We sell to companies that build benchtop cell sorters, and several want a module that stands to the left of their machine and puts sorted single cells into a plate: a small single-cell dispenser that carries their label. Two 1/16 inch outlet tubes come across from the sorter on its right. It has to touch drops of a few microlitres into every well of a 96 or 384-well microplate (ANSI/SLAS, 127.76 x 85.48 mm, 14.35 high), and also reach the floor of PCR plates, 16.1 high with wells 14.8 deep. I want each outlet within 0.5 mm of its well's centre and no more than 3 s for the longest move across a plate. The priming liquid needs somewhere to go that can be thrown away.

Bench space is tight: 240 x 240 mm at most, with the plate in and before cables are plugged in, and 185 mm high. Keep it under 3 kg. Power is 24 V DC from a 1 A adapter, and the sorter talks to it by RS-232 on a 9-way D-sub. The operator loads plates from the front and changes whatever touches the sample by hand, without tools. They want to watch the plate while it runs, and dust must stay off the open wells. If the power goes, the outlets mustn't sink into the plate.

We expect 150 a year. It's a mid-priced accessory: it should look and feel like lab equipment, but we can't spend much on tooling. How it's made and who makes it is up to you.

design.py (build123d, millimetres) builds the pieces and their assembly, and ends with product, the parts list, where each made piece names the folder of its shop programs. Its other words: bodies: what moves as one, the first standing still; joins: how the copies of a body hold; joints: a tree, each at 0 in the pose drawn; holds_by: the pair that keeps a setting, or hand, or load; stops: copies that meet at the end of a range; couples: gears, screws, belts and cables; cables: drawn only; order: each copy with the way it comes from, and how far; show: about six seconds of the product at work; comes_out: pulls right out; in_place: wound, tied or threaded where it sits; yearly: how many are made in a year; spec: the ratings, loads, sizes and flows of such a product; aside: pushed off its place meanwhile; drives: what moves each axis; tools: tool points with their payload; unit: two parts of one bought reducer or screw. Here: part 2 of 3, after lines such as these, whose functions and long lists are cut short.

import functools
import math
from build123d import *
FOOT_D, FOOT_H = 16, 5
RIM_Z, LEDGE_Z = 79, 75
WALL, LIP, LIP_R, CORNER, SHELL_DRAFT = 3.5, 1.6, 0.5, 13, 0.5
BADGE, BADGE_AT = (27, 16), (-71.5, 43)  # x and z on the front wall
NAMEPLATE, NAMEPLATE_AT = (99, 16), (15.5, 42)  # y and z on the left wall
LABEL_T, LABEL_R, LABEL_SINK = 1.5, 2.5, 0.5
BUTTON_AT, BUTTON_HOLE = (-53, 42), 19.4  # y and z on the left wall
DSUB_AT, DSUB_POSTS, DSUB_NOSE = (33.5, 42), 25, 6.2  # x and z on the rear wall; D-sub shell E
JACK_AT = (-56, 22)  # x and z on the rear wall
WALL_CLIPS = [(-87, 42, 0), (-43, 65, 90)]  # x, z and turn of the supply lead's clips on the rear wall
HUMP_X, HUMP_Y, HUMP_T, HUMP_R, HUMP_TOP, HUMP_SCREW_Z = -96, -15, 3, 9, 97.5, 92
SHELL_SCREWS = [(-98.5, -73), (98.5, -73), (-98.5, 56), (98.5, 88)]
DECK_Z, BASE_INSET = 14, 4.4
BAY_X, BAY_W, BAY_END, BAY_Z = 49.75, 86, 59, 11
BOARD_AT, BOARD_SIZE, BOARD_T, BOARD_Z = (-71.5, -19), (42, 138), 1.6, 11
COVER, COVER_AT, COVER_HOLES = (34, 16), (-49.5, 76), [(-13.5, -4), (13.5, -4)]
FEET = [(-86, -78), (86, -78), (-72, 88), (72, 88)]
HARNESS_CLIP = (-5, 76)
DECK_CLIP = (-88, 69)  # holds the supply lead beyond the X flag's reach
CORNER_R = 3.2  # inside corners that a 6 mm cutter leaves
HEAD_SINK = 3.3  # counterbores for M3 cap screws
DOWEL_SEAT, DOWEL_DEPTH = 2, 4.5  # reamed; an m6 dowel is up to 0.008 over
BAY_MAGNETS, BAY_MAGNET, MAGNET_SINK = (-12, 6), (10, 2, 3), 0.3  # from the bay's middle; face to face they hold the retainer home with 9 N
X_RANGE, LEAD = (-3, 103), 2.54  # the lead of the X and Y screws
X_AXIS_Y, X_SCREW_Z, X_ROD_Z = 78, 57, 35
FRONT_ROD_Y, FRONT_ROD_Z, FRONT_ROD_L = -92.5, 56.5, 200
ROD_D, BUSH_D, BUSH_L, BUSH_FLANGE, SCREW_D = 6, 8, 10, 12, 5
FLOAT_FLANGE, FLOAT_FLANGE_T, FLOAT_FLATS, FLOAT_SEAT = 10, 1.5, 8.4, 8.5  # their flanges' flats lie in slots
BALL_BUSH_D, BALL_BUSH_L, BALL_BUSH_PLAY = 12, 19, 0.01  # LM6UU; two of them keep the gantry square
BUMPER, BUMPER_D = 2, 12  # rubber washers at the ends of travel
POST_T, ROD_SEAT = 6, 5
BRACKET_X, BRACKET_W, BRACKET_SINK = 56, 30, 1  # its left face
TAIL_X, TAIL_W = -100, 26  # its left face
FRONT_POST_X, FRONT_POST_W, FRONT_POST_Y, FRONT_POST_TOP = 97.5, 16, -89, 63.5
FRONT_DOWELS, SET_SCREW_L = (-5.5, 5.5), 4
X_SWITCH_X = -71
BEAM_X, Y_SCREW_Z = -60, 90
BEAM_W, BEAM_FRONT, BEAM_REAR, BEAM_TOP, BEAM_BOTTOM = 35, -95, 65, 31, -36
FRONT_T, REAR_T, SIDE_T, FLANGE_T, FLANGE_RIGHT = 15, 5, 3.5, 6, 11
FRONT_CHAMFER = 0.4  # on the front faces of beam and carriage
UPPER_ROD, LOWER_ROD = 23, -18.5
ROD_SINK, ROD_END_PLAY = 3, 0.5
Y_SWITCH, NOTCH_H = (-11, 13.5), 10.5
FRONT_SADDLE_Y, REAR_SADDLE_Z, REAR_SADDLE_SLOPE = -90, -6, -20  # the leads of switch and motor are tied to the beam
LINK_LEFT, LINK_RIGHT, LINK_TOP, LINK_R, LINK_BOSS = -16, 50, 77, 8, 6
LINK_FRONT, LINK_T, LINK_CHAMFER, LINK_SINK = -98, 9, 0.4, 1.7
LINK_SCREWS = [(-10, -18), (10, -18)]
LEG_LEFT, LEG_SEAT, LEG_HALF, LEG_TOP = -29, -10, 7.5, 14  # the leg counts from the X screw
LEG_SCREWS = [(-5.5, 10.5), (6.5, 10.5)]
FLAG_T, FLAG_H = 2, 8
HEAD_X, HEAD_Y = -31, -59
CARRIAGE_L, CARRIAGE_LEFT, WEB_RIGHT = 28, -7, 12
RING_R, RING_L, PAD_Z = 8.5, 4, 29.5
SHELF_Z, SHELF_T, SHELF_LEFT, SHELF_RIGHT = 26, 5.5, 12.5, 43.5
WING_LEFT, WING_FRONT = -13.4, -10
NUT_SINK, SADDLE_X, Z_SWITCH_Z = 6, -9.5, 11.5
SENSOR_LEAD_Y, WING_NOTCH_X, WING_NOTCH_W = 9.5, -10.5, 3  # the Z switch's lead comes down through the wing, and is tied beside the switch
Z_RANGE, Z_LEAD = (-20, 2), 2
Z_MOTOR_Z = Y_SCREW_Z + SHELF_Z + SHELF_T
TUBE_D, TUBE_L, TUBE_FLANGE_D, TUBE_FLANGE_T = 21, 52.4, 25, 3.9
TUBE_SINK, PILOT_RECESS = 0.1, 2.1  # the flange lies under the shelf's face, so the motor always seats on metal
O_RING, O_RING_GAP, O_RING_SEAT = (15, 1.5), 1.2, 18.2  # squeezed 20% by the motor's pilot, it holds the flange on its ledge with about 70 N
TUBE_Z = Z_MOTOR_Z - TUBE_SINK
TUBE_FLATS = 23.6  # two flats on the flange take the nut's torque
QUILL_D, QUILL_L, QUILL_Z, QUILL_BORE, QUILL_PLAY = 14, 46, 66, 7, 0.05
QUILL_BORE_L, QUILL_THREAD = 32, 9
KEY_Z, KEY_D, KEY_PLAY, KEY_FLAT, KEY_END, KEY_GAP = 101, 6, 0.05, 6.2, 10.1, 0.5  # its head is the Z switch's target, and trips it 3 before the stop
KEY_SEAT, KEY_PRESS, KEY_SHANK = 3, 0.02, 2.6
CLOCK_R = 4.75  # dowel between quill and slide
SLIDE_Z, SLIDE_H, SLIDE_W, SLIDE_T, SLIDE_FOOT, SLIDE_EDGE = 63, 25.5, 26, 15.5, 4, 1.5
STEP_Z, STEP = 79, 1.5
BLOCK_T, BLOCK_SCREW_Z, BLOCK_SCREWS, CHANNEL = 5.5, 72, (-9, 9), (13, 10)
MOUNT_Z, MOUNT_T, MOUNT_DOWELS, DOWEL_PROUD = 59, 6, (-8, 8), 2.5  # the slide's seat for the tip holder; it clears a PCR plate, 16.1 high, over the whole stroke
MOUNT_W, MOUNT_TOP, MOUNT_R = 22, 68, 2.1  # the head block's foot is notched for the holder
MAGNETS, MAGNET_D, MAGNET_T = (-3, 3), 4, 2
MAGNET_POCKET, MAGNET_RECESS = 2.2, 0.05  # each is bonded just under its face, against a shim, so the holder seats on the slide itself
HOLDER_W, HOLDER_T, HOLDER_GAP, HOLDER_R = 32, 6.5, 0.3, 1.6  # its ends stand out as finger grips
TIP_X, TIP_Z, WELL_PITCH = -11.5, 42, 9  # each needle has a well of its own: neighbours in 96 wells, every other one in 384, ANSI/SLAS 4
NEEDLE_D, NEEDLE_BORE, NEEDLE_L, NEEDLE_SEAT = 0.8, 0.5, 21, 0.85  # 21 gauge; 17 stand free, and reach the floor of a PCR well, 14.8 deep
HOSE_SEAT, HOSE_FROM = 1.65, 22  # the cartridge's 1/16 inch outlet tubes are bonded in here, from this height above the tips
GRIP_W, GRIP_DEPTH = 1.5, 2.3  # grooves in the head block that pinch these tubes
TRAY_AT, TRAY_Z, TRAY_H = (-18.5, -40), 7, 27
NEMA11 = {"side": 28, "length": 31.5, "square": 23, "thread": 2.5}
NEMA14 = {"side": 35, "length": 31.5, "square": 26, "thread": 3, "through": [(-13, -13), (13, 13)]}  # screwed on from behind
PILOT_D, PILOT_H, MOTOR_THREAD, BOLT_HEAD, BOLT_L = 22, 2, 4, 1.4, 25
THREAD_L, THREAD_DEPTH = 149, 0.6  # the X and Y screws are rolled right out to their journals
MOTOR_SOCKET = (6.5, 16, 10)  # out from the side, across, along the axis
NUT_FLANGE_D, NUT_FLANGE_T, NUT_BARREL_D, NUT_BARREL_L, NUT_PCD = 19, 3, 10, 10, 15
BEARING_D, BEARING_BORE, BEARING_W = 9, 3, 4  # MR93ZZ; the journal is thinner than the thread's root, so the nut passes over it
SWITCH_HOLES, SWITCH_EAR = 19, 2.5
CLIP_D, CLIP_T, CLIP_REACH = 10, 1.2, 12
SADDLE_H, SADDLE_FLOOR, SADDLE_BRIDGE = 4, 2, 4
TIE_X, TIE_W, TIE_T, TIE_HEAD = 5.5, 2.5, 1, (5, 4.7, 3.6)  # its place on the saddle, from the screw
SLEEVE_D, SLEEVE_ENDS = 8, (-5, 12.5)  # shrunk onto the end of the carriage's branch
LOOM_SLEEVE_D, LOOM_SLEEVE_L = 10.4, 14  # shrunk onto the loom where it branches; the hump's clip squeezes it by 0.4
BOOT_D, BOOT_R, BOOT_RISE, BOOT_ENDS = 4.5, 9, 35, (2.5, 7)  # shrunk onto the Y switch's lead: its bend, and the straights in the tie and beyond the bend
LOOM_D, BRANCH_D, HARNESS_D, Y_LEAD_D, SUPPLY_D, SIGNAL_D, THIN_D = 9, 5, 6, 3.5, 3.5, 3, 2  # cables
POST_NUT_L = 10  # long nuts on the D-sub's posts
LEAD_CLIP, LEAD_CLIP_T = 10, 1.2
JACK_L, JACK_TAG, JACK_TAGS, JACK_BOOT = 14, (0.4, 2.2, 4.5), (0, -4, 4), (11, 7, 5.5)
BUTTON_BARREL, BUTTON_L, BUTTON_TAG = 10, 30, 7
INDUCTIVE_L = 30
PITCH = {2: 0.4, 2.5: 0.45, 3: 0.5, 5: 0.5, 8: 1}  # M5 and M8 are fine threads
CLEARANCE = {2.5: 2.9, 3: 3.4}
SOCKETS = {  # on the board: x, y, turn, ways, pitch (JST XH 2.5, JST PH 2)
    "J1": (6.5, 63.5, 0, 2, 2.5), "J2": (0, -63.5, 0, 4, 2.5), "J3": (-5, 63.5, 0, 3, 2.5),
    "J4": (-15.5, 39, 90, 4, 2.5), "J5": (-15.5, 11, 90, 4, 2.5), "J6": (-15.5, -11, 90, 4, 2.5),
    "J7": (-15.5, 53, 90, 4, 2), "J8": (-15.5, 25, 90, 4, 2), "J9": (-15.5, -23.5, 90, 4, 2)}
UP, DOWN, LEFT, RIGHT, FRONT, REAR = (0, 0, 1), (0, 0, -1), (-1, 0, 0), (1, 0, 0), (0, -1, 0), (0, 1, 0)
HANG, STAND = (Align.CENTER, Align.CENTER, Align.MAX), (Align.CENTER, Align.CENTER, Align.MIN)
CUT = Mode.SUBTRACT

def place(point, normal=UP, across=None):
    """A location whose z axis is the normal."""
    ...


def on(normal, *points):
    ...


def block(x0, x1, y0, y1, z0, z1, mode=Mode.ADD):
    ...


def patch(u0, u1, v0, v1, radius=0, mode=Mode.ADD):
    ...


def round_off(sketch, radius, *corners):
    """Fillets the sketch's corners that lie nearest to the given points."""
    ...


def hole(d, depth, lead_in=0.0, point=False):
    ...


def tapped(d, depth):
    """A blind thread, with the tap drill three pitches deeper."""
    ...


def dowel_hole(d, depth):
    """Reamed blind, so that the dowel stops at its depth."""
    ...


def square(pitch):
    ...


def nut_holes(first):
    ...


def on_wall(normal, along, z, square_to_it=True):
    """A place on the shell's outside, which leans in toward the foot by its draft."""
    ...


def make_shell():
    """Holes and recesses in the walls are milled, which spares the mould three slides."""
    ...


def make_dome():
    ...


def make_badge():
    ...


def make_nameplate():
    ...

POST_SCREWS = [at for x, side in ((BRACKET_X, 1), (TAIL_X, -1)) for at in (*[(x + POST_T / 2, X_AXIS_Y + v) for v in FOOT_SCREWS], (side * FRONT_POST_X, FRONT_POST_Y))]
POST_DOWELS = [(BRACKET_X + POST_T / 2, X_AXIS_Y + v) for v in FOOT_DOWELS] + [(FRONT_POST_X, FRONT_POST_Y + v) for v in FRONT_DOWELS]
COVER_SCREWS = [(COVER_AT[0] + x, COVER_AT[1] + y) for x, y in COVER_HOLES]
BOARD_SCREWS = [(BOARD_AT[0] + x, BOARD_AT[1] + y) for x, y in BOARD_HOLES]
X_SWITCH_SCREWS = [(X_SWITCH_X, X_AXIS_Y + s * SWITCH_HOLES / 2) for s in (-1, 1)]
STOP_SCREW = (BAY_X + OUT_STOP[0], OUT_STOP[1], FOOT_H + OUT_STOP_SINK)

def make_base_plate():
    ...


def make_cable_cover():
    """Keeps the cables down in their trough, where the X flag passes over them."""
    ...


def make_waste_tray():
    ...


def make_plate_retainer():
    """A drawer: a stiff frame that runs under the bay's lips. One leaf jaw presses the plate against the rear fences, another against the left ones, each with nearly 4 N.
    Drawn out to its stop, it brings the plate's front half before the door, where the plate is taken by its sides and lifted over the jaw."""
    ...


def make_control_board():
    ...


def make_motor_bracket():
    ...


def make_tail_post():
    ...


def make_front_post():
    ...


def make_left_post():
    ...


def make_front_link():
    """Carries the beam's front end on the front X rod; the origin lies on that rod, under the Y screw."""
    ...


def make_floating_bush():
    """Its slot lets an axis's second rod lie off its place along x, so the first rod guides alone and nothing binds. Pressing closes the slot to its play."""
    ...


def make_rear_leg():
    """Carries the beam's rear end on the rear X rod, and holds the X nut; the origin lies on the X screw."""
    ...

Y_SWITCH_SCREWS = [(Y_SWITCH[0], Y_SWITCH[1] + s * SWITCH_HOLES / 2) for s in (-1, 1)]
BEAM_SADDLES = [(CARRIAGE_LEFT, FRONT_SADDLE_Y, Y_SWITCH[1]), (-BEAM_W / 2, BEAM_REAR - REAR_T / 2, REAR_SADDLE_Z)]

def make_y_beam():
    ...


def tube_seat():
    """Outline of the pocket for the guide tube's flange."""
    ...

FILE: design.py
def make_carriage():
    half, axis, top = CARRIAGE_L / 2, HEAD_X - BEAM_X, SHELF_Z + SHELF_T
    bottom, dip_x = LOWER_ROD + CARRIAGE_LEFT, SHELF_LEFT - CORNER_R
    dip = (dip_x, UPPER_ROD + math.sqrt((RING_R + CORNER_R) ** 2 - dip_x ** 2))  # hollow between the bush's ring and the shelf
    with BuildPart() as carriage:
        with BuildSketch(Plane.XZ.offset(half)) as end:
            Polygon((CARRIAGE_LEFT, bottom), (WEB_RIGHT, bottom), (WEB_RIGHT, SHELF_Z), (SHELF_RIGHT, SHELF_Z), (SHELF_RIGHT, top), (SHELF_LEFT, top),
                    (SHELF_LEFT, dip[1]), dip, (0, UPPER_ROD), (CARRIAGE_LEFT, UPPER_ROD), align=None)
            round_off(end, CORNER_R, (WEB_RIGHT, SHELF_Z))
            round_off(end, 6, (CARRIAGE_LEFT, bottom), (WEB_RIGHT, bottom))
            with Locations((0, UPPER_ROD)):
                Circle(RING_R)
            with Locations(dip):
                Circle(CORNER_R, mode=CUT)
            patch(WING_LEFT, CARRIAGE_LEFT, 0, top, mode=CUT)
        extrude(amount=-CARRIAGE_L)
        chamfer(carriage.faces().sort_by(Axis.Y)[0].edges(), FRONT_CHAMFER)
        block(CARRIAGE_LEFT, RING_R, RING_L - half, half, PAD_Z, top, CUT)  # flat for the cable saddle
        block(WING_LEFT, CARRIAGE_LEFT + 2, WING_FRONT, half, UPPER_ROD - 1, PAD_Z)
        block(WING_LEFT, CARRIAGE_LEFT, WING_FRONT, WING_FRONT + 4.5, Y_SWITCH[1] - FLAG_T / 2, Y_SWITCH[1] + FLAG_T / 2)  # flag for the Y home switch
        with BuildSketch(Plane.XY.offset(PAD_Z)):  # way for the Z switch's lead, open to the rear
            SlotCenterPoint((WING_NOTCH_X, half), (WING_NOTCH_X, SENSOR_LEAD_Y), WING_NOTCH_W)
        extrude(amount=UPPER_ROD - 1 - PAD_Z, mode=CUT)
        block(-FLOAT_SEAT / 2, FLOAT_SEAT / 2, -half, FLOAT_FLANGE_T - half, bottom, 0, CUT)
        for normal, y, lower in ((FRONT, -half, FLOAT_FLANGE_T - half), (REAR, half, half)):
            with on(normal, (0, y, UPPER_ROD)):
                hole(BUSH_FLANGE + 0.4, 1)
            with on(normal, (0, y - normal[1], UPPER_ROD)):
                hole(BUSH_D, half, 0.3)
            with on(normal, (0, lower, LOWER_ROD)):
                hole(BUSH_D, half, 0.2)
        with on(FRONT, (0, -half, 0)):
            hole(NUT_FLANGE_D + 1.6, NUT_SINK)
        with on(FRONT, (0, NUT_SINK - half, 0)):
            hole(NUT_BARREL_D + 0.2, CARRIAGE_L, 0.3)
        with on(FRONT, *[(x, NUT_SINK - half, z) for x, z in nut_holes(0)]):
            tapped(2.5, 6)
        with BuildSketch(Plane(place((axis, 0, top)))):
            add(tube_seat())
        extrude(amount=-TUBE_FLANGE_T - TUBE_SINK, mode=CUT)
        chamfer(carriage.edges(Select.LAST).group_by(Axis.Z)[-1], 0.3)
        with on(UP, (axis, 0, top)):
            hole(TUBE_D + 0.2, SHELF_T)
        with on(UP, *[(axis + x, y, top) for x, y in square(NEMA11["square"])]):
            hole(CLEARANCE[2.5], SHELF_T)
        with on(UP, (SADDLE_X, 0, PAD_Z)):
            hole(3, PAD_Z - UPPER_ROD + 1)
        with on(LEFT, (CARRIAGE_LEFT, 0, Z_SWITCH_Z)):
            hole(5, WEB_RIGHT - CARRIAGE_LEFT)  # M5 x 0.5 for the Z home switch
        with on(LEFT, (CARRIAGE_LEFT, SENSOR_LEAD_Y, Z_SWITCH_Z)):
            tapped(3, 5)
    return carriage.part


# Z axis and head

KEY_SLOT = (KEY_Z + Z_RANGE[0] - TUBE_Z, KEY_Z + Z_RANGE[1] - TUBE_Z)
O_RING_FLOOR = TUBE_SINK - PILOT_H - O_RING_GAP
SEAT_X, MAGNET_Z = HEAD_X + SLIDE_T, (MOUNT_Z + MOUNT_TOP) / 2
TIPS = (-WELL_PITCH / 2, WELL_PITCH / 2)
NEEDLES = [Pos(TIP_X - SEAT_X, y, TIP_Z - MOUNT_Z) for y in TIPS]  # their tips, from the holder's origin


def make_guide_tube():
    """Hangs by its flange under the Z motor, whose pilot presses it down through an O-ring; the origin lies on the flange's top."""
    with BuildPart() as tube:
        Cylinder(TUBE_FLANGE_D / 2, TUBE_FLANGE_T, align=HANG)
        Box(TUBE_FLANGE_D, TUBE_FLATS, TUBE_FLANGE_T, align=HANG, mode=Mode.INTERSECT)
        Cylinder(TUBE_D / 2, TUBE_L, align=HANG)
        chamfer(tube.edges().group_by(Axis.Z)[0], 0.5)
        hole(PILOT_D + 0.05, PILOT_RECESS, 0.3)
        hole(O_RING_SEAT, -O_RING_FLOOR)
        hole(QUILL_D, TUBE_L)
        with on(UP, (0, 0, O_RING_FLOOR)):
            hole(QUILL_D, 1, 0.5)
        with BuildSketch(Plane.YZ):  # the quill's pin runs here, and stops at its ends
            SlotCenterPoint((0, sum(KEY_SLOT) / 2), (0, KEY_SLOT[1]), KEY_D + KEY_PLAY)
        extrude(amount=-TUBE_D, mode=CUT)
    return tube.part


def make_quill():
    with BuildPart() as quill:
        Cylinder((QUILL_D - QUILL_PLAY) / 2, QUILL_L, align=STAND)
        chamfer(quill.edges().filter_by(GeomType.CIRCLE), 0.3)
        with on(UP, (0, 0, QUILL_L)):
            hole(QUILL_BORE, QUILL_BORE_L, point=True)
            hole(8, QUILL_THREAD)  # M8 x 1 for the nut
        with on(DOWN, (0, 0, 0)):
            tapped(3, QUILL_THREAD)
        with on(DOWN, (CLOCK_R, 0, 0)):
            hole(DOWEL_SEAT, 4)
            hole(1.85, 5, point=True)
        with on(LEFT, (-QUILL_D / 2, 0, KEY_Z - QUILL_Z)):
            hole(KEY_D + 0.2, QUILL_D / 2 - KEY_FLAT)
            hole(KEY_SEAT, QUILL_D / 2)
    return quill.part


def make_key_pin():
    """Pressed home on the quill's flat, its head ends flush with the edges of the guide tube's slot."""
    with BuildPart() as key:
        Cylinder(KEY_D / 2, KEY_END - KEY_FLAT, align=STAND)
        Cylinder((KEY_SEAT + KEY_PRESS) / 2, KEY_SHANK, align=HANG)
        chamfer(key.edges().group_by(Axis.Z)[0], 0.3)
    return key.part


def make_z_slide():
    half, toe = SLIDE_W / 2, QUILL_D / 2 + 1.5
    with BuildPart() as slide:
        block(0, SLIDE_T, -half, half, 0, SLIDE_H)
        with on(UP, (0, 0, SLIDE_H)):
            hole(TUBE_D + 1.4, SLIDE_H - SLIDE_FOOT)  # wraps the guide tube
        fillet([e for e in slide.edges().group_by(Axis.Z)[-1].filter_by(Axis.X)], SLIDE_EDGE)
        with BuildSketch() as foot:
            Circle(toe)
            patch(0, SLIDE_T, -half, half)
            round_off(foot, CORNER_R, (0, -toe), (0, toe))
        extrude(amount=SLIDE_FOOT)
        block(SLIDE_T - STEP, SLIDE_T, -half, half, STEP_Z - SLIDE_Z, SLIDE_H, CUT)
        with on(UP, (0, 0, SLIDE_FOOT)):
            hole(QUILL_D, SLIDE_Z + SLIDE_FOOT - QUILL_Z)
            hole(CLEARANCE[3], SLIDE_FOOT)
        with on(UP, (CLOCK_R, 0, SLIDE_FOOT)):
            hole(2.03, SLIDE_FOOT)
        with on(RIGHT, *[(SLIDE_T, y, BLOCK_SCREW_Z - SLIDE_Z) for y in BLOCK_SCREWS]):
            hole(2.5, SLIDE_T - 4)
        block(SLIDE_T - MOUNT_T, SLIDE_T, -half, half, MOUNT_Z - SLIDE_Z, 0)
        with on(RIGHT, *[(SLIDE_T, y, MAGNET_Z - SLIDE_Z) for y in MAGNETS]):
            hole(MAGNET_D + 0.1, MAGNET_POCKET)
        with on(RIGHT, *[(SLIDE_T, y, MAGNET_Z - SLIDE_Z) for y in MOUNT_DOWELS]):
            dowel_hole(DOWEL_SEAT, 6 - DOWEL_PROUD)
    return slide.part


def make_head_block():
    """Grips the outlet tubes, and lets them go toward the window high above the plate; the origin lies at the foot of its seat."""
    half = SLIDE_W / 2
    with BuildPart() as head:
        with BuildSketch(Plane.YZ.offset(-STEP)) as side:
            patch(-half, half, 0, SLIDE_H)
            round_off(side, SLIDE_EDGE, (-half, SLIDE_H), (half, SLIDE_H))
            patch(-MOUNT_W / 2, MOUNT_W / 2, MOUNT_Z - SLIDE_Z, MOUNT_TOP - SLIDE_Z, MOUNT_R, CUT)
            round_off(side, HOLDER_R - HOLDER_GAP, (-MOUNT_W / 2, 0), (MOUNT_W / 2, 0))
        extrude(amount=BLOCK_T + STEP)
        block(-STEP, 0, -half, half, 0, STEP_Z - SLIDE_Z, CUT)
        with BuildSketch(Plane.YZ.offset(BLOCK_T)):  # channel for the outlet tubes
            patch(-CHANNEL[0] / 2, CHANNEL[0] / 2, SLIDE_H - CHANNEL[1], SLIDE_H + 3, 2.1)
        extrude(amount=-STEP, mode=CUT)
        with BuildSketch(Plane.YZ.offset(BLOCK_T)):
            with Locations(*[(y, 0) for y in TIPS]):
                SlotCenterToCenter(2 * (SLIDE_H - CHANNEL[1] + GRIP_W), GRIP_W, rotation=90)
        extrude(amount=-GRIP_DEPTH, mode=CUT)
        with on(RIGHT, *[(BLOCK_T, y, BLOCK_SCREW_Z - SLIDE_Z) for y in BLOCK_SCREWS]):
            hole(CLEARANCE[2.5], BLOCK_T)
            hole(5, 2.7)
    return head.part


def make_tip_holder():
    """The tubing set's end, which magnets draw onto the slide's two dowels; it comes off toward the window. The origin lies at the foot of its seat."""
    middle, half = MAGNET_Z - MOUNT_Z, MOUNT_W / 2 - HOLDER_GAP
    grip, high = (z - MOUNT_Z - HOLDER_GAP for z in (SLIDE_Z, MOUNT_TOP))
    with BuildPart() as holder:
        with BuildSketch(Plane.YZ) as side:
            patch(-HOLDER_W / 2, HOLDER_W / 2, 0, grip, 1)
            patch(-half, half, 0, high)
            round_off(side, MOUNT_R, (-half, high), (half, high))
            round_off(side, HOLDER_R, (-half, grip), (half, grip))
        extrude(amount=HOLDER_T)
        with on(LEFT, *[(0, y, middle) for y in MAGNETS]):
            hole(MAGNET_D + 0.1, MAGNET_POCKET)
        with on(LEFT, *[(0, y, middle) for y in MOUNT_DOWELS]):
            dowel_hole(DOWEL_SEAT + 0.05, DOWEL_PROUD + 0.5)
        with Locations(*NEEDLES):  # each needle is bonded up against its shoulder
            with on(DOWN, (0, 0, 0)):
                hole(NEEDLE_SEAT, NEEDLE_L, point=True)
            with Locations((0, 0, 2 * HOSE_FROM)):
                hole(NEEDLE_BORE, 2 * HOSE_FROM)
                hole(HOSE_SEAT, HOSE_FROM, point=True)
    return holder.part


def make_needle():
    """Stands on its tip."""
    with BuildPart() as needle:
        with BuildSketch():
            Circle(NEEDLE_D / 2)
            Circle(NEEDLE_BORE / 2, mode=CUT)
        extrude(amount=NEEDLE_L)
    return needle.part


# Bought units

def bolted(size):
    """The corners at which a stepper has its own bolts."""
    return [corner for corner in square(size["square"]) if corner not in size.get("through", ())]


def make_motor(size):
    """Hybrid stepper: its face lies on z = 0, its socket toward -x."""
    side, length = size["side"], size["length"]
    with BuildPart() as motor:
        Box(side, side, length, align=HANG)
        chamfer(motor.edges().filter_by(Axis.Z), 1.2)
        chamfer(motor.edges().group_by(Axis.Z)[0], 0.3)
        for z in (-7, 8 - length):  # seams between end caps and stator
            with BuildSketch(Plane.XY.offset(z)):
                Rectangle(side + 2, side + 2)
                Rectangle(side - 0.6, side - 0.6, mode=CUT)
            extrude(amount=0.4, mode=CUT)
        Cylinder(PILOT_D / 2, PILOT_H, align=STAND)
        block(-side / 2 - MOTOR_SOCKET[0], 1 - side / 2, -MOTOR_SOCKET[1] / 2, MOTOR_SOCKET[1] / 2, -length, MOTOR_SOCKET[2] - length)
        with on(UP, (0, 0, PILOT_H)):
            hole(SCREW_D + 0.06, length + PILOT_H)
        with on(UP, (0, 0, -6)):
            hole(0.55 * side + 0.4, length - 12)
        with on(UP, *[(x, y, 0) for x, y in bolted(size)]):
            hole(size["thread"], MOTOR_THREAD)
        with on(DOWN, *[(x, y, -length) for x, y in bolted(size)]):
            hole(4.4, BOLT_HEAD)
            hole(size["thread"], BOLT_HEAD + BOLT_L)
        for x, y in size.get("through", ()):
            with on(DOWN, (x, y, -length)):
                hole(6, BOLT_HEAD)
                hole(CLEARANCE[size["thread"]], length)
    return motor.part


def make_motor_bolts(size):
    """The bolts that hold a stepper's caps together."""
    with BuildPart() as bolts:
        with on(DOWN, *[(x, y, BOLT_HEAD - size["length"]) for x, y in bolted(size)]):
            Cylinder(size["thread"] / 2, BOLT_L, align=HANG)
            Cylinder(2, BOLT_HEAD, align=STAND)
            with Locations((0, 0, BOLT_HEAD)):
                Box(2.4, 0.6, 0.8, align=HANG, mode=CUT)
                Box(0.6, 2.4, 0.8, align=HANG, mode=CUT)
    return bolts.part


@functools.cache
def screw_stock():
    """The rolled length of a lead screw: right-handed, with two starts that run out at the top."""
    r, turns = SCREW_D / 2, math.ceil(THREAD_L / LEAD)
    with BuildPart() as groove:
        with BuildLine() as path:
            Helix(LEAD, LEAD, r)
        with BuildSketch(Plane.XZ):
            Polygon((r + 0.1, -0.42), (r + 0.1, 0.42), (r - THREAD_DEPTH, 0.18), (r - THREAD_DEPTH, -0.18), align=None)
        sweep(path=path.line, is_frenet=True)
    with BuildPart() as stock:
        Cylinder(r, THREAD_L, align=STAND)
        with Locations(*[Location((0, 0, 1 + turn * LEAD), (0, 0, start)) for turn in range(turns) for start in (90, 270)]):
            add(groove.part, mode=CUT)
    return stock.part


def make_rotor(size, reach, journal=0):
    """A stepper's rotor, whose shaft is the lead screw; the long ones end in a journal."""
    plain = reach - journal - THREAD_L if journal else reach
    with BuildPart() as rotor:
        with Locations((0, 0, plain)):
            Cylinder(SCREW_D / 2, plain + size["length"] - 1, align=HANG)
        if journal:
            Cylinder(BEARING_BORE / 2, reach, align=STAND)
        chamfer(rotor.edges().group_by(Axis.Z)[-1], 0.4)
        with Locations((0, 0, -6.05)):
            Cylinder(0.55 * size["side"] / 2, size["length"] - 12.1, align=HANG)
        if journal:
            with Locations((0, 0, plain)):
                add(screw_stock())
    return rotor.part


def make_lead_nut():
    with BuildPart() as nut:
        Cylinder(NUT_FLANGE_D / 2, NUT_FLANGE_T, align=STAND)
        Cylinder(NUT_BARREL_D / 2, NUT_BARREL_L, align=HANG)
        with on(UP, (0, 0, NUT_FLANGE_T)):
            hole(SCREW_D + 0.1, NUT_FLANGE_T + NUT_BARREL_L)
        with on(UP, *[(x, y, NUT_FLANGE_T) for x, y in nut_holes(0)]):
            hole(2.7, NUT_FLANGE_T)
    return nut.part


def make_z_nut():
    with BuildPart() as nut:
        with BuildSketch():
            RegularPolygon(5, 6, major_radius=False)
        extrude(amount=3)
        Cylinder(4, 7, align=HANG)
        with on(UP, (0, 0, 3)):
            hole(SCREW_D + 0.1, 10)
    return nut.part


def make_rod(length, thread=0):
    with BuildPart() as rod:
        Cylinder(ROD_D / 2, length, align=STAND)
        chamfer(rod.edges().filter_by(GeomType.CIRCLE), 0.3)
        if thread:
            with Locations(place((0, 0, 0), DOWN), place((0, 0, length))):
                hole(thread, 3 * thread)
    return rod.part


def make_ring(outside, bore, length):
    """Bushes and inserts, from z = 0 down, at their fitted size."""
    with BuildPart() as ring:
        Cylinder(outside / 2, length, align=HANG)
        hole(bore, length)
    return ring.part


def make_flanged_bush():
    with BuildPart() as bush:
        Cylinder(BUSH_D / 2, 7, align=HANG)
        chamfer(bush.edges().filter_by(GeomType.CIRCLE).sort_by(Axis.Z)[0], 0.5, 0.5 * math.tan(math.radians(30)), reference=bush.faces().filter_by(GeomType.CYLINDER)[0])
        Cylinder(BUSH_FLANGE / 2, 1, align=STAND)
        Cylinder(ROD_D / 2, 3 * BUSH_L, mode=CUT)
        rims = bush.edges().filter_by(GeomType.CIRCLE).group_by(Axis.Z)[-1].sort_by(SortBy.RADIUS)
        chamfer(rims[0], 0.3)
        fillet(rims[-1], 0.2)
    return bush.part


def make_flat_ring(outside, bore, length):
    """Washers and bearing rings, standing on z = 0."""
    with BuildPart() as ring:
        with BuildSketch():
            Circle(outside / 2)
            Circle(bore / 2, mode=CUT)
        extrude(amount=length)
    return ring.part


def make_ball_bush():
    with BuildPart() as bush:
        Cylinder(BALL_BUSH_D / 2, BALL_BUSH_L, align=HANG)
        chamfer(bush.edges().filter_by(GeomType.CIRCLE), 0.25)
        with Locations(Location(), place((0, 0, -BALL_BUSH_L), DOWN)):
            hole(9.6, 0.4)  # the seals lie a little inside the sleeve
        hole(ROD_D + BALL_BUSH_PLAY, BALL_BUSH_L)
    return bush.part


def make_bay_magnet():
    """Magnetised along y."""
    with BuildPart() as magnet:
        Box(*BAY_MAGNET, align=STAND)
    return magnet.part


def make_pin(d, length):
    with BuildPart() as pin:
        Cylinder(d / 2, length, align=STAND)
        chamfer(pin.edges().filter_by(GeomType.CIRCLE), 0.2)
    return pin.part


def make_foot():
    with BuildPart() as foot:
        Cone(FOOT_D / 2 - 1.3, FOOT_D / 2, FOOT_H, align=HANG)
    return foot.part


def make_screw(standard, d, length):
    key = {2.5: 2, 3: 2.5}[d] if standard == "ISO4762" else {2.5: 1.5, 3: 2}[d]
    with BuildPart() as screw:
        Cylinder(d / 2, length, align=HANG)
        chamfer(screw.edges().group_by(Axis.Z)[0], 0.12 * d)
        top = {"ISO4762": d, "ISO7380": 0.55 * d}.get(standard, 0)
        if standard == "ISO4762":
            Cylinder({2.5: 4.5, 3: 5.5}[d] / 2, top, align=STAND)
        elif standard == "ISO7380":
            Cylinder({2.5: 4.7, 3: 5.7}[d] / 2, top, align=STAND)
            fillet(screw.edges().group_by(Axis.Z)[-1], 0.84 * top)
        elif standard == "ISO10642":
            Cone(d / 2, 1.12 * d, 0.62 * d, align=HANG)
        with BuildSketch(Plane.XY.offset(top)):
            RegularPolygon(key / 2 if standard != "ISO4026" else 0.75, 6, major_radius=False)
        extrude(amount=-0.4 * d, mode=CUT)
    return screw.part


def make_nut(flats, bore, high):
    with BuildPart() as nut:
        with BuildSketch():
            RegularPolygon(flats / 2, 6, major_radius=False)
            Circle(bore / 2, mode=CUT)
        extrude(amount=high)
    return nut.part


def make_lock_nut():
    with BuildPart() as nut:
        add(make_nut(5.5, 3, 2.4))
        with Locations((0, 0, 2.4)):
            Cone(2.6, 2.2, 1.6, align=STAND)
        Cylinder(1.5, 8, mode=CUT)
    return nut.part


def make_optical_switch():
    """Slotted switch: its ears lie on z = 0, along x."""
    with BuildPart() as switch:
        with BuildSketch():
            SlotOverall(24.6, 6.35)
            with Locations((-SWITCH_HOLES / 2, 0), (SWITCH_HOLES / 2, 0)):
                Circle(1.6, mode=CUT)
        extrude(amount=SWITCH_EAR)
        Box(12.7, 6.35, 11, align=STAND)
        block(-1.6, 1.6, -4, 4, 3, 11, CUT)
    return switch.part


def make_inductive_switch():
    with BuildPart() as switch:
        Cylinder(2.5, INDUCTIVE_L, align=HANG)
        chamfer(switch.edges().filter_by(GeomType.CIRCLE), 0.3)
    return switch.part


def make_button_body():
    with BuildPart() as body:
        Cylinder(11, 2, align=STAND)
        chamfer(body.edges().sort_by(Axis.Z)[-1], 0.8)
        Cylinder(9.5, BUTTON_BARREL, align=HANG)
        with on(UP, (0, 0, 2)):
            hole(17.5, 1)
            hole(13.2, 5)
        with on(DOWN, (0, 0, -BUTTON_BARREL)):
            hole(17, 4)
    return body.part


def make_button_block():
    """The contact block, with its solder tags."""
    with BuildPart() as contacts:
        with Locations((0, 0, -BUTTON_L)):
            Cylinder(8.5, BUTTON_L - BUTTON_BARREL + 4, align=STAND)
            with Locations((-4.75, 0), (0, 0), (4.75, 0), (0, -4.75), (0, 4.75)):
                Box(0.5, 2.8, BUTTON_TAG, align=HANG)
    return contacts.part


def make_button_cap():
    with BuildPart() as cap:
        Cylinder(6.55, 2.8, align=STAND)
        fillet(cap.edges().sort_by(Axis.Z)[-1], 0.25)
    return cap.part


def make_jack_body():
    with BuildPart() as body:
        Cylinder(6, JACK_L, align=HANG)
        Box(12, 11, 2 * JACK_L, mode=Mode.INTERSECT)  # two flats keep it from turning
        Cylinder(6.9, 2, align=STAND)
        chamfer(body.edges().group_by(Axis.Z)[-1], 0.5)
        with on(UP, (0, 0, 2)):
            hole(6.3, 10)
    return body.part


def make_jack_contacts():
    with BuildPart() as metal:
        with Locations((0, 0, -8)):
            Cylinder(1, 9, align=STAND)
        fillet(metal.edges().group_by(Axis.Z)[-1], 0.6)
        with Locations(*[(x, 0, -JACK_L) for x in JACK_TAGS]):
            Box(*JACK_TAG, align=HANG)
        with on(RIGHT, *[(x, 0, -JACK_L - 0.65 * JACK_TAG[2]) for x in JACK_TAGS]):
            Cylinder(0.28 * JACK_TAG[1], 2, mode=CUT)  # wire eyes
    return metal.part


def make_jack_boot():
    """Shrunk over the soldered tags."""
    with BuildPart() as boot:
        with BuildSketch(Plane.XY.offset(-JACK_L)):
            RectangleRounded(*JACK_BOOT[:2], 3)
        extrude(amount=-JACK_BOOT[2])
        fillet(boot.edges().group_by(Axis.Z)[0], 1.5)
        with Locations(*[(x, 0, -JACK_L) for x in JACK_TAGS]):
            Box(*JACK_TAG, align=HANG, mode=CUT)
    return boot.part


def make_jack_nut():
    with BuildPart() as nut:
        with BuildSketch(Plane.XY.offset(-2)):
            RegularPolygon(7, 6, major_radius=False, rotation=30)
            Circle(6.02, mode=CUT)
        extrude(amount=-4.3)
    return nut.part


def make_dsub():
    """Its flange lies against the inside of the wall, on z = 0."""
    with BuildPart() as dsub:
        with BuildSketch():
            RectangleRounded(30.8, 12.5, 1)
            with Locations((-DSUB_POSTS / 2, 0), (DSUB_POSTS / 2, 0)):
                Circle(1.55, mode=CUT)
        extrude(amount=-1)
        with BuildSketch() as shell:
            Trapezoid(17, 7.9, 80)
            fillet(shell.vertices(), 2)
        extrude(amount=DSUB_NOSE)
        with on(UP, *[(2.77 * (k - 2), -1.42, DSUB_NOSE) for k in range(5)], *[(2.77 * (k - 1.5), 1.42, DSUB_NOSE) for k in range(4)]):
            hole(1.1, 5)
    return dsub.part


def make_dsub_boot():
    with BuildPart() as boot:
        for z, wide, high in ((-1, 18, 10.5), (-7, 18, 10.5), (-11, 10, 7)):
            with BuildSketch(Plane.XY.offset(z)):
                RectangleRounded(wide, high, 3)
        loft(ruled=True)
    return boot.part


def make_jack_post():
    with BuildPart() as jack_post:
        add(make_nut(4.75, 2.8, 3))
        Cylinder(1.5, 12, align=HANG)
    return jack_post.part


def make_p_clip():
    """The lower leg lies on z = 0; the screw stands at the origin, the loop toward -x."""
    r = CLIP_D / 2 + CLIP_T
    with BuildPart() as clip:
        with BuildSketch():
            patch(-CLIP_REACH, 4.5, -4.5, 4.5)
        extrude(amount=2 * CLIP_T)
        fillet(clip.edges().filter_by(Axis.Z).group_by(Axis.X)[-1], 4.2)
        with Locations(place((-CLIP_REACH, 0, r), FRONT)):
            Cylinder(r, 9)
            Cylinder(CLIP_D / 2, 9, mode=CUT)
        with on(UP, (0, 0, 2 * CLIP_T)):
            hole(CLEARANCE[3], 2 * CLIP_T)
    return clip.part


def make_tie_saddle(reach):
    """The screw stands at the origin; the cable runs along x, and the tie goes under the bridge."""
    with BuildPart() as saddle:
        with BuildSketch():
            patch(-4, reach, -4.5, 4.5, 1.5)
        extrude(amount=SADDLE_H)
        with on(UP, (0, 0, SADDLE_H)):
            hole(CLEARANCE[3], SADDLE_H)
            hole(6.2, SADDLE_H - SADDLE_FLOOR)
        with BuildSketch(Plane.YZ.offset(TIE_X)):
            patch(-5, 5, 0, SADDLE_H)
            patch(-SADDLE_BRIDGE / 2, SADDLE_BRIDGE / 2, TIE_T + 0.4, SADDLE_H, 1, CUT)
        extrude(amount=TIE_W / 2 + 0.4, both=True, mode=CUT)
    return saddle.part

def make_cable_tie(bundle, head_turn=0):
    """Drawn tight round a saddle's bridge and the bundle on it; its origin is the saddle's."""
    centre, foot = SADDLE_H + bundle / 2, TIE_T + 0.4
    corner = Vector(SADDLE_BRIDGE / 2 - 1, SADDLE_H - 1 if bundle < SADDLE_BRIDGE else foot + 1)  # the bridge's rounded corner that the strap leaves
    reach = Vector(0, centre) - corner
    normal = reach.normalized().rotate(Axis.Z, -math.degrees(math.acos((1 - bundle / 2) / reach.length)))
    low, high = corner + normal, Vector(0, centre) + normal * bundle / 2
    with BuildSketch() as inside:
        patch(-SADDLE_BRIDGE / 2, SADDLE_BRIDGE / 2, foot, SADDLE_H, 1)
        with Locations((0, centre)):
            Circle(bundle / 2)
        Polygon((low.X, low.Y), (high.X, high.Y), (-high.X, high.Y), (-low.X, low.Y), align=None)
    with BuildPart() as tie:
        with Locations(Pos(TIE_X, 0, centre) * Rot(head_turn, 0, 0) * Pos(0, 0, bundle / 2 + 0.2)):
            Box(TIE_HEAD[1], TIE_HEAD[0], TIE_HEAD[2], align=STAND)
            fillet(tie.edges(), TIE_T / 2)
            Box(TIE_W, 2 * TIE_T, TIE_HEAD[2], align=STAND, mode=CUT)  # the pawl's window
        with BuildSketch(Plane.YZ.offset(TIE_X)):
            offset(inside.sketch, TIE_T)
            add(inside.sketch, mode=CUT)
        extrude(amount=TIE_W / 2, both=True)
    return tie.part


def make_lead_boot():
    """Shrunk onto the Y switch's lead in a bend; it runs through the tie along x, and its origin lies where the bend begins."""
    with BuildPart() as boot:
        with BuildLine(Plane.XZ) as path:
            Line((BOOT_ENDS[0], 0), (0, 0))
            TangentArc((0, 0), (-BOOT_R, BOOT_R), tangent=(-1, 0))
            Line((-BOOT_R, BOOT_R), (-BOOT_R, BOOT_R + BOOT_ENDS[1]))
        with BuildSketch(Plane.YZ.offset(BOOT_ENDS[0])):
            Circle(BOOT_D / 2)
            Circle(SIGNAL_D / 2, mode=CUT)
        sweep(path=path.line)
    return boot.part


def make_o_ring(bore, cord):
    with BuildPart() as ring:
        Torus((bore + cord) / 2, cord / 2)
    return ring.part


def make_lead_clip():
    """Self-adhesive; the supply lead snaps in along y."""
    with BuildPart() as clip:
        Box(LEAD_CLIP, LEAD_CLIP, LEAD_CLIP_T, align=STAND)
        with BuildSketch(Plane.XZ):
            with Locations((0, LEAD_CLIP_T + SUPPLY_D / 2)):
                Circle(SUPPLY_D / 2 + 1)
                Circle(SUPPLY_D / 2, mode=CUT)
                Rectangle(SUPPLY_D - 1, SUPPLY_D, align=(Align.CENTER, Align.MIN), mode=CUT)
        extrude(amount=LEAD_CLIP / 3, both=True)
    return clip.part


def make_socket(ways, pitch):
    """Keyed wire-to-board header."""
    long = (ways + 0.95) * pitch
    with BuildPart() as socket:
        Box(long, 2.3 * pitch, 2.8 * pitch, align=STAND)
        block(0.8 - long / 2, long / 2 - 0.8, 0.8 - 1.15 * pitch, 1.15 * pitch - 0.8, 2, 3 * pitch, CUT)
        block(-0.75, 0.75, 0, 2 * pitch, 3, 3 * pitch, CUT)
    return socket.part


def make_plug(ways, pitch):
    long = (ways + 0.95) * pitch
    with BuildPart() as plug:
        block(0.85 - long / 2, long / 2 - 0.85, 0.85 - 1.15 * pitch, 1.15 * pitch - 0.85, 2, 3.9 * pitch)
        block(-0.7, 0.7, 0, 1.15 * pitch, 3.2, 3.9 * pitch)
        block(-long / 2, long / 2, -1.15 * pitch, 1.15 * pitch, 3.5 * pitch, 3.9 * pitch)
    return plug.part


# Places

X_MOTOR_X = BRACKET_X + POST_T
X_REACH, Y_REACH, Z_REACH = X_MOTOR_X - TAIL_X, BEAM_REAR - BEAM_FRONT, 37
UPPER_ROD_L = Y_REACH - ROD_SINK
Y_NUT_Y = HEAD_Y - CARRIAGE_L / 2 + NUT_SINK
REAR_ROD_L, FRONT_ROD_END = BRACKET_X + ROD_SEAT - TAIL_X, FRONT_POST_X - POST_T / 2 + ROD_SEAT
HOLDER = Pos(SEAT_X, HEAD_Y, MOUNT_Z)
X_MOTOR = place((X_MOTOR_X, X_AXIS_Y, X_SCREW_Z), LEFT, FRONT)
Y_MOTOR = place((BEAM_X, BEAM_REAR, Y_SCREW_Z), FRONT, RIGHT)
Z_MOTOR = place((HEAD_X, HEAD_Y, Z_MOTOR_Z), DOWN, RIGHT)
X_NUT = place((BEAM_X + LEG_SEAT, X_AXIS_Y, X_SCREW_Z), LEFT, FRONT)
Y_NUT = place((BEAM_X, Y_NUT_Y, Y_SCREW_Z), FRONT, RIGHT)
BEARINGS = [place((TAIL_X, X_AXIS_Y, X_SCREW_Z), RIGHT), place((BEAM_X, BEAM_FRONT, Y_SCREW_Z), REAR)]
BUTTON, JACK, DSUB = on_wall(LEFT, *BUTTON_AT), on_wall(REAR, *JACK_AT), on_wall(REAR, *DSUB_AT) * Pos(0, 0, -WALL)
HUMP_CLIP = place((HUMP_X - 2 * CLIP_T, HUMP_Y, HUMP_SCREW_Z), RIGHT, DOWN)
SADDLE = Pos(BEAM_X + SADDLE_X, HEAD_Y, Y_SCREW_Z + PAD_Z)
SLOPE = math.radians(REAR_SADDLE_SLOPE)
FRONT_SADDLE, REAR_SADDLE = (Pos(BEAM_X, 0, Y_SCREW_Z) * place(at, LEFT, along) for at, along in zip(BEAM_SADDLES, (REAR, (0, math.cos(SLOPE), -math.sin(SLOPE)))))
SENSOR_SADDLE = place((BEAM_X + CARRIAGE_LEFT, HEAD_Y + SENSOR_LEAD_Y, Y_SCREW_Z + Z_SWITCH_Z), LEFT, DOWN)
BOOT = FRONT_SADDLE * Pos(TIE_X - TIE_W / 2, 0, SADDLE_H + BOOT_D / 2) * Rot(BOOT_RISE, 0, 0)
HUMP_LOOP = (HUMP_X - CLIP_T + CLIP_D / 2, HUMP_Y, HUMP_SCREW_Z + CLIP_REACH)
LEAD_CLIPS = [Pos(*DECK_CLIP, DECK_Z), *[on_wall(REAR, x, z) * Pos(0, 0, -WALL) * Rot(180, 0, 0) * Rot(0, 0, -turn) for x, z, turn in WALL_CLIPS]]


def sockets(ways, pitch):
    return [Pos(BOARD_AT[0] + x, BOARD_AT[1] + y, BOARD_Z + BOARD_T) * Rot(0, 0, turn) for x, y, turn, n, p in SOCKETS.values() if (n, p) == (ways, pitch)]


if __name__ == "__main__":
    needle, foot, bumper, p_clip, optical_switch = make_needle(), make_foot(), make_flat_ring(BUMPER_D, ROD_D + 0.5, BUMPER), make_p_clip(), make_optical_switch()
    motor_11, bolts_11, lead_nut, jack_post = make_motor(NEMA11), make_motor_bolts(NEMA11), make_lead_nut(), make_jack_post()
    ball_bush, flanged_bush, floating_bush = make_ball_bush(), make_flanged_bush(), make_floating_bush()
    outer_ring, inner_ring = make_flat_ring(BEARING_D, 4.9, BEARING_W), make_flat_ring(4.8, BEARING_BORE, BEARING_W)
    insert, washer, post_nut = make_ring(4, 3, 4), make_flat_ring(9, 3.2, 0.8), make_nut(4.75, 3, POST_NUT_L)
    dowel, short_dowel, magnet = make_pin(2, 8), make_pin(2, 6), make_pin(MAGNET_D, MAGNET_T)
    cap_m3x10, cap_m3x12, cap_m3x25, cap_m25x8 = make_screw("ISO4762", 3, 10), make_screw("ISO4762", 3, 12), make_screw("ISO4762", 3, 25), make_screw("ISO4762", 2.5, 8)
    button_m3x6, button_m3x8, button_m3x10, button_m25x8 = make_screw("ISO7380", 3, 6), make_screw("ISO7380", 3, 8), make_screw("ISO7380", 3, 10), make_screw("ISO7380", 2.5, 8)
    button_m3x35, sunk_m3x10, set_screw = make_screw("ISO7380", 3, 35), make_screw("ISO10642", 3, 10), make_screw("ISO4026", 3, SET_SCREW_L)
    bay_magnet, small_saddle, lead_clip = make_bay_magnet(), make_tie_saddle(9), make_lead_clip()
    xh4_socket, xh4_plug, ph4_socket, ph4_plug = make_socket(4, 2.5), make_plug(4, 2.5), make_socket(4, 2), make_plug(4, 2)

    assembly = Compound(children=[
        Location() * make_base_plate(),  # Base plate-1
        Location() * make_shell(),  # Shell-1
        Pos(0, 0, LEDGE_Z) * make_dome(),  # Dome-1
        on_wall(FRONT, *BADGE_AT) * Pos(0, 0, -LABEL_SINK) * make_badge(),  # Badge-1
        on_wall(LEFT, *NAMEPLATE_AT) * Pos(0, 0, -LABEL_SINK) * make_nameplate(),  # Nameplate-1
        *[Pos(x, y, FOOT_H) * foot for x, y in FEET],  # Foot
        *[place((x, y, DECK_Z), DOWN) * insert for x, y in SHELL_SCREWS],  # Insert
        *[place((x, y, FOOT_H + HEAD_SINK), DOWN) * cap_m3x10 for x, y in SHELL_SCREWS],  # Shell screw
        Pos(*TRAY_AT, TRAY_Z) * make_waste_tray(),  # Waste tray-1
        Pos(BAY_X, 0, BAY_Z) * make_plate_retainer(),  # Plate retainer-1
        *[Pos(BAY_X + x, BAY_END + s * (MAGNET_SINK + BAY_MAGNET[1] / 2), BAY_Z + lift) * bay_magnet for s, lift in ((1, 0), (-1, 0.1)) for x in BAY_MAGNETS],  # Bay magnet
        place(STOP_SCREW, DOWN) * button_m3x8,  # Stop screw-1

        Pos(BRACKET_X + POST_T / 2, X_AXIS_Y, DECK_Z) * make_motor_bracket(),  # Motor bracket-1
        Pos(TAIL_X + POST_T / 2, X_AXIS_Y, DECK_Z) * make_tail_post(),  # Tail post-1
        Pos(FRONT_POST_X, FRONT_POST_Y, DECK_Z) * make_front_post(),  # Front post-1
        Pos(-FRONT_POST_X, FRONT_POST_Y, DECK_Z) * make_left_post(),  # Left post-1
        *[Pos(x, y, DECK_Z - DOWEL_DEPTH) * dowel for x, y in POST_DOWELS],  # Post dowel
        *[place((x, y, FOOT_H + HEAD_SINK), DOWN) * cap_m3x12 for x, y in POST_SCREWS],  # Post screw
        place((TAIL_X, X_AXIS_Y, X_ROD_Z), RIGHT) * make_rod(REAR_ROD_L),  # Rear rod-1
        place((FRONT_ROD_END, FRONT_ROD_Y, FRONT_ROD_Z), LEFT) * make_rod(FRONT_ROD_L),  # Front rod-1
        *[place((x + POST_T / 2, X_AXIS_Y - ROD_D / 2 - SET_SCREW_L, X_ROD_Z), FRONT) * set_screw for x in (TAIL_X, BRACKET_X)],  # Set screw
        *[Pos(s * FRONT_POST_X, FRONT_ROD_Y, FRONT_ROD_Z + ROD_D / 2 + SET_SCREW_L) * set_screw for s in (-1, 1)],  # Set screw
        *[place((x, X_AXIS_Y, X_ROD_Z), side) * bumper for x, side in ((TAIL_X + POST_T, RIGHT), (BRACKET_X, LEFT))],  # Bumper
        X_MOTOR * motor_11,  # X motor-1
        X_MOTOR * bolts_11,  # X motor bolts-1
        X_MOTOR * make_rotor(NEMA11, X_REACH, POST_T),  # X screw-1
        *[X_MOTOR * Pos(u, v, POST_T - BRACKET_SINK) * button_m25x8 for u, v in square(NEMA11["square"])],  # Motor screw
        *[at * outer_ring for at in BEARINGS],  # Bearing outer ring
        *[at * inner_ring for at in BEARINGS],  # Bearing inner ring
        place((X_SWITCH_X, X_AXIS_Y, DECK_Z), UP, REAR) * optical_switch,  # Optical switch-1
        *[Pos(x, y, DECK_Z + SWITCH_EAR) * button_m3x8 for x, y in X_SWITCH_SCREWS],  # Switch screw

        Pos(BEAM_X, 0, Y_SCREW_Z) * make_y_beam(),  # Y beam-1
        Pos(BEAM_X, FRONT_ROD_Y, FRONT_ROD_Z) * make_front_link(),  # Front link-1
        Pos(BEAM_X, X_AXIS_Y, X_SCREW_Z) * make_rear_leg(),  # Rear leg-1
        *[place((BEAM_X + x, LINK_FRONT + 0.05, Y_SCREW_Z + z), FRONT) * sunk_m3x10 for x, z in LINK_SCREWS],  # Link screw
        *[place((BEAM_X + x, X_AXIS_Y + LEG_HALF, X_SCREW_Z + z), REAR) * cap_m3x25 for x, z in LEG_SCREWS],  # Leg screw
        *[place((BEAM_X + x, FRONT_ROD_Y, FRONT_ROD_Z), side) * Pos(0, 0, -FLOAT_FLANGE_T) * floating_bush for x, side in ((LINK_LEFT, LEFT), (LINK_RIGHT, RIGHT))],  # Floating bush
        *[place((BEAM_X + LEG_LEFT + n * BALL_BUSH_L, X_AXIS_Y, X_ROD_Z), LEFT) * ball_bush for n in (0, 1)],  # Ball bush
        X_NUT * lead_nut,  # X nut-1
        *[X_NUT * Pos(u, v, NUT_FLANGE_T) * button_m25x8 for u, v in nut_holes(0)],  # Nut screw
        place((BEAM_X, BEAM_REAR, Y_SCREW_Z + UPPER_ROD), FRONT) * make_rod(UPPER_ROD_L, 3),  # Upper rod-1
        place((BEAM_X, BEAM_REAR, Y_SCREW_Z + LOWER_ROD), FRONT) * make_rod(Y_REACH - ROD_END_PLAY),  # Lower rod-1
        *[place((BEAM_X, y, Y_SCREW_Z + UPPER_ROD), side) * washer for y, side in ((BEAM_FRONT + ROD_SINK, FRONT), (BEAM_REAR, REAR))],  # Rod washer
        *[place((BEAM_X, y, Y_SCREW_Z + UPPER_ROD), side) * Pos(0, 0, 0.8) * button_m3x8 for y, side in ((BEAM_FRONT + ROD_SINK, FRONT), (BEAM_REAR, REAR))],  # Rod screw
        *[place((BEAM_X, y, Y_SCREW_Z + UPPER_ROD), side) * bumper for y, side in ((BEAM_FRONT + FRONT_T, REAR), (BEAM_REAR - REAR_T, FRONT))],  # Bumper
        Y_MOTOR * make_motor(NEMA14),  # Y motor-1
        Y_MOTOR * make_motor_bolts(NEMA14),  # Y motor bolts-1
        Y_MOTOR * make_rotor(NEMA14, Y_REACH, POST_T),  # Y screw-1
        *[Y_MOTOR * place((u, v, BOLT_HEAD - NEMA14["length"]), DOWN) * button_m3x35 for u, v in NEMA14["through"]],  # Y motor screw
        place((BEAM_X + Y_SWITCH[0], BEAM_FRONT + FRONT_T, Y_SCREW_Z + Y_SWITCH[1]), REAR, UP) * optical_switch,  # Optical switch-2
        *[place((BEAM_X + x, BEAM_FRONT + FRONT_T + SWITCH_EAR, Y_SCREW_Z + z), REAR) * button_m3x8 for x, z in Y_SWITCH_SCREWS],  # Switch screw
        *[at * small_saddle for at in (FRONT_SADDLE, REAR_SADDLE)],  # Small saddle
        *[at * Pos(0, 0, SADDLE_FLOOR) * button_m3x6 for at in (FRONT_SADDLE, REAR_SADDLE)],  # Saddle screw
        FRONT_SADDLE * make_cable_tie(BOOT_D),  # Switch lead tie-1
        BOOT * make_lead_boot(),  # Lead boot-1
        REAR_SADDLE * make_cable_tie(Y_LEAD_D),  # Motor lead tie-1

        Pos(BEAM_X, HEAD_Y, Y_SCREW_Z) * make_carriage(),  # Carriage-1
        *[place((BEAM_X, HEAD_Y + side[1] * (CARRIAGE_L / 2 - 1), Y_SCREW_Z + UPPER_ROD), side) * flanged_bush for side in (FRONT, REAR)],  # Flanged bush
        place((BEAM_X, HEAD_Y - CARRIAGE_L / 2 + FLOAT_FLANGE_T, Y_SCREW_Z + LOWER_ROD), FRONT, UP) * floating_bush,  # Floating bush-3
        Y_NUT * lead_nut,  # Y nut-1
        *[Y_NUT * Pos(u, v, NUT_FLANGE_T) * button_m25x8 for u, v in nut_holes(0)],  # Nut screw
        Pos(HEAD_X, HEAD_Y, TUBE_Z) * make_guide_tube(),  # Guide tube-1
        Pos(HEAD_X, HEAD_Y, TUBE_Z + O_RING_FLOOR + O_RING_GAP / 2) * make_o_ring(*O_RING),  # O-ring-1
        Z_MOTOR * motor_11,  # Z motor-1
        Z_MOTOR * bolts_11,  # Z motor bolts-1
        Z_MOTOR * make_rotor(NEMA11, Z_REACH),  # Z screw-1
        *[Z_MOTOR * Pos(u, v, SHELF_T) * button_m25x8 for u, v in square(NEMA11["square"])],  # Motor screw
        place((HEAD_X - KEY_END - KEY_GAP, HEAD_Y, Y_SCREW_Z + Z_SWITCH_Z), RIGHT) * make_inductive_switch(),  # Inductive switch-1
        place((BEAM_X + CARRIAGE_LEFT, HEAD_Y, Y_SCREW_Z + Z_SWITCH_Z), LEFT, UP) * make_nut(8, 5, 2.5),  # Switch nut-1
        SADDLE * make_tie_saddle(12.5),  # Tie saddle-1
        SADDLE * Pos(0, 0, SADDLE_FLOOR) * button_m3x6,  # Saddle screw-3
        SADDLE * make_cable_tie(SLEEVE_D, 75),  # Cable tie-1
        SADDLE * place((SLEEVE_ENDS[0], 0, SADDLE_H + SLEEVE_D / 2), RIGHT) * make_flat_ring(SLEEVE_D, BRANCH_D, SLEEVE_ENDS[1] - SLEEVE_ENDS[0]),  # Sleeve-1
        SENSOR_SADDLE * small_saddle,  # Small saddle-3
        SENSOR_SADDLE * Pos(0, 0, SADDLE_FLOOR) * button_m3x6,  # Saddle screw-4
        SENSOR_SADDLE * make_cable_tie(THIN_D),  # Sensor lead tie-1

        Pos(HEAD_X, HEAD_Y, QUILL_Z) * make_quill(),  # Quill-1
        Pos(HEAD_X, HEAD_Y, QUILL_Z + QUILL_L) * make_z_nut(),  # Z nut-1
        place((HEAD_X - KEY_FLAT, HEAD_Y, KEY_Z), LEFT) * make_key_pin(),  # Key pin-1
        Pos(HEAD_X + CLOCK_R, HEAD_Y, QUILL_Z - DOWEL_PROUD) * short_dowel,  # Head dowel-1
        Pos(HEAD_X, HEAD_Y, SLIDE_Z) * make_z_slide(),  # Z slide-1
        place((HEAD_X, HEAD_Y, SLIDE_Z), DOWN) * button_m3x10,  # Quill screw-1
        Pos(SEAT_X, HEAD_Y, SLIDE_Z) * make_head_block(),  # Head block-1
        *[place((SEAT_X + BLOCK_T - 2.7, HEAD_Y + y, BLOCK_SCREW_Z), RIGHT) * cap_m25x8 for y in BLOCK_SCREWS],  # Block screw
        *[place((SEAT_X + DOWEL_PROUD, HEAD_Y + y, MAGNET_Z), LEFT) * short_dowel for y in MOUNT_DOWELS],  # Head dowel
        *[place((SEAT_X, HEAD_Y + y, MAGNET_Z), side) * Pos(Z=MAGNET_RECESS) * magnet for side in (LEFT, RIGHT) for y in MAGNETS],  # Magnet
        HOLDER * make_tip_holder(),  # Tip holder-1
        *[HOLDER * at * needle for at in NEEDLES],  # Needle

        Pos(*BOARD_AT, BOARD_Z) * make_control_board(),  # Control board-1
        *[Pos(x, y, BOARD_Z + BOARD_T) * button_m3x6 for x, y in BOARD_SCREWS],  # Board screw
        sockets(2, 2.5)[0] * make_socket(2, 2.5),  # Supply socket-1
        sockets(2, 2.5)[0] * make_plug(2, 2.5),  # Supply plug-1
        sockets(3, 2.5)[0] * make_socket(3, 2.5),  # Serial socket-1
        sockets(3, 2.5)[0] * make_plug(3, 2.5),  # Serial plug-1
        *[at * xh4_socket for at in sockets(4, 2.5)],  # Power socket
        *[at * xh4_plug for at in sockets(4, 2.5)],  # Power plug
        *[at * ph4_socket for at in sockets(4, 2)],  # Signal socket
        *[at * ph4_plug for at in sockets(4, 2)],  # Signal plug
        BUTTON * make_button_body(),  # Button body-1
        BUTTON * make_button_block(),  # Button block-1
        BUTTON * Pos(0, 0, 1) * make_flat_ring(17.5, 13.2, 1),  # Button light ring-1
        BUTTON * Pos(0, 0, -0.5) * make_button_cap(),  # Button cap-1
        BUTTON * Pos(0, 0, -WALL - 3) * make_nut(22, 19, 3),  # Button nut-1
        JACK * make_jack_body(),  # Jack body-1
        JACK * make_jack_contacts(),  # Jack contacts-1
        JACK * make_jack_boot(),  # Jack boot-1
        JACK * Pos(0, 0, 2 - WALL) * make_jack_nut(),  # Jack nut-1
        DSUB * make_dsub(),  # D-sub-1
        DSUB * make_dsub_boot(),  # D-sub boot-1
        *[DSUB * Pos(s * DSUB_POSTS / 2, 0, WALL) * jack_post for s in (-1, 1)],  # Jack post
        *[DSUB * Pos(s * DSUB_POSTS / 2, 0, -1 - POST_NUT_L) * Rot(0, 0, 30) * post_nut for s in (-1, 1)],  # Nut
        Pos(*COVER_AT, DECK_Z) * make_cable_cover(),  # Cable cover-1
        *[Pos(x, y, DECK_Z + LABEL_T) * button_m3x6 for x, y in COVER_SCREWS],  # Cover screw
        *[at * lead_clip for at in LEAD_CLIPS],  # Lead clip
        place((*HARNESS_CLIP, DECK_Z), UP, FRONT) * p_clip,  # P-clip-1
        Pos(*HARNESS_CLIP, DECK_Z + 2 * CLIP_T) * button_m3x8,  # Clip screw-1
        HUMP_CLIP * p_clip,  # P-clip-2
        place(HUMP_LOOP, REAR) * Pos(0, 0, -LOOM_SLEEVE_L / 2) * make_flat_ring(LOOM_SLEEVE_D, LOOM_D, LOOM_SLEEVE_L),  # Loom sleeve-1
        HUMP_CLIP * Rot(180, 0, 0) * button_m3x10,  # Hump screw-1
        HUMP_CLIP * Pos(0, 0, 2 * CLIP_T + HUMP_T) * make_lock_nut(),  # Lock nut-1
    ])


def made(folder, material, finish, **more):
    return {"folder": folder, "material": material, "finish": finish, **more}


def bought(name, material, finish, grams, **more):
    return {"bought": name, "material": material, "finish": finish, "grams": grams, **more}


def thread(male, d, pitch, start, end):
    return {"male": male, "d": d, "pitch": pitch, "from": start, "to": end}


def bolt_threads(size, male=True):
    end = BOLT_HEAD + BOLT_L - size["length"]
    return [thread(male, size["thread"], PITCH[size["thread"]], [x, y, end - BOLT_L], [x, y, end]) for x, y in bolted(size)]


def motor_threads(size):
    return [thread(False, size["thread"], PITCH[size["thread"]], [x, y, 0], [x, y, -MOTOR_THREAD]) for x, y in bolted(size)] + bolt_threads(size, False)


def copies(name, *numbers):
    return [f"{name}-{n}" for n in (range(1, numbers[0] + 1) if len(numbers) == 1 else range(numbers[0], numbers[1] + 1))]


def put(names, side, travel):
    return {"put": [names] if isinstance(names, str) else names, "from": side, "travel": travel}


def spot(at, x=0, y=0, z=0):
    return list((at * Pos(x, y, z)).position)


def way(at, sign=1):
    return list(sign * at.z_axis.direction)


def plug_top(socket, across=0):
    x, y, _, _, pitch = SOCKETS[socket]
    return ["frame", [BOARD_AT[0] + x + across, BOARD_AT[1] + y, BOARD_Z + BOARD_T + 3.9 * pitch], UP]


def loom_root(across=0, up=0):
    """Where the wires from the board's plugs go into the loom's braid."""
    return along("frame", LOOM_ROOT, UP, (across, up, 0))[0]


def loom_sleeve(end, across=0, up=0):
    return ["frame", [HUMP_LOOP[0] + across, HUMP_LOOP[1] + end * LOOM_SLEEVE_L / 2, HUMP_LOOP[2] + up], REAR]


def floor_clip(across, up):
    return [["frame", [FLOOR_LOOP[0] + x, FLOOR_LOOP[1] + across, FLOOR_LOOP[2] + up], RIGHT] for x in (-4.5, 4.5)]


def along(body, at, heading, *points):
    """A straight run through points that count from a fitting's place."""
    return [[body, spot(at, *point), list((at * Pos(heading)).position - at.position)] for point in points]


def lead_clip_way(number):
    return along("frame", LEAD_CLIPS[number], REAR, *[(0, s * LEAD_CLIP / 3, LEAD_CLIP_T + SUPPLY_D / 2) for s in (-1, 1)])


def sleeve_way(across=0):
    return along("carriage", SADDLE, RIGHT, *[(x, across, SADDLE_H + SLEEVE_D / 2) for x in SLEEVE_ENDS])


def tie_way(body, at, d):
    return along(body, at, RIGHT, *[(TIE_X + s * TIE_W / 2, 0, SADDLE_H + d / 2) for s in (-1, 1)])


def wing_way():
    """Down through the carriage's wing, and onto the saddle below it."""
    notch = [["carriage", [BEAM_X + WING_NOTCH_X, HEAD_Y + SENSOR_LEAD_Y, Y_SCREW_Z + z], DOWN] for z in (PAD_Z, UPPER_ROD)]
    return notch + along("carriage", SENSOR_SADDLE, RIGHT, (-3, 0, SADDLE_H + THIN_D / 2))


def boot_way():
    half = BOOT_R * math.sqrt(0.5)
    return [*along("beam", BOOT, DOWN, (-BOOT_R, 0, BOOT_R + BOOT_ENDS[1]), (-BOOT_R, 0, BOOT_R)), *along("beam", BOOT, (1, 0, -1), (-half, 0, BOOT_R - half)),
            *along("beam", BOOT, RIGHT, (0, 0, 0), (BOOT_ENDS[0], 0, 0))]
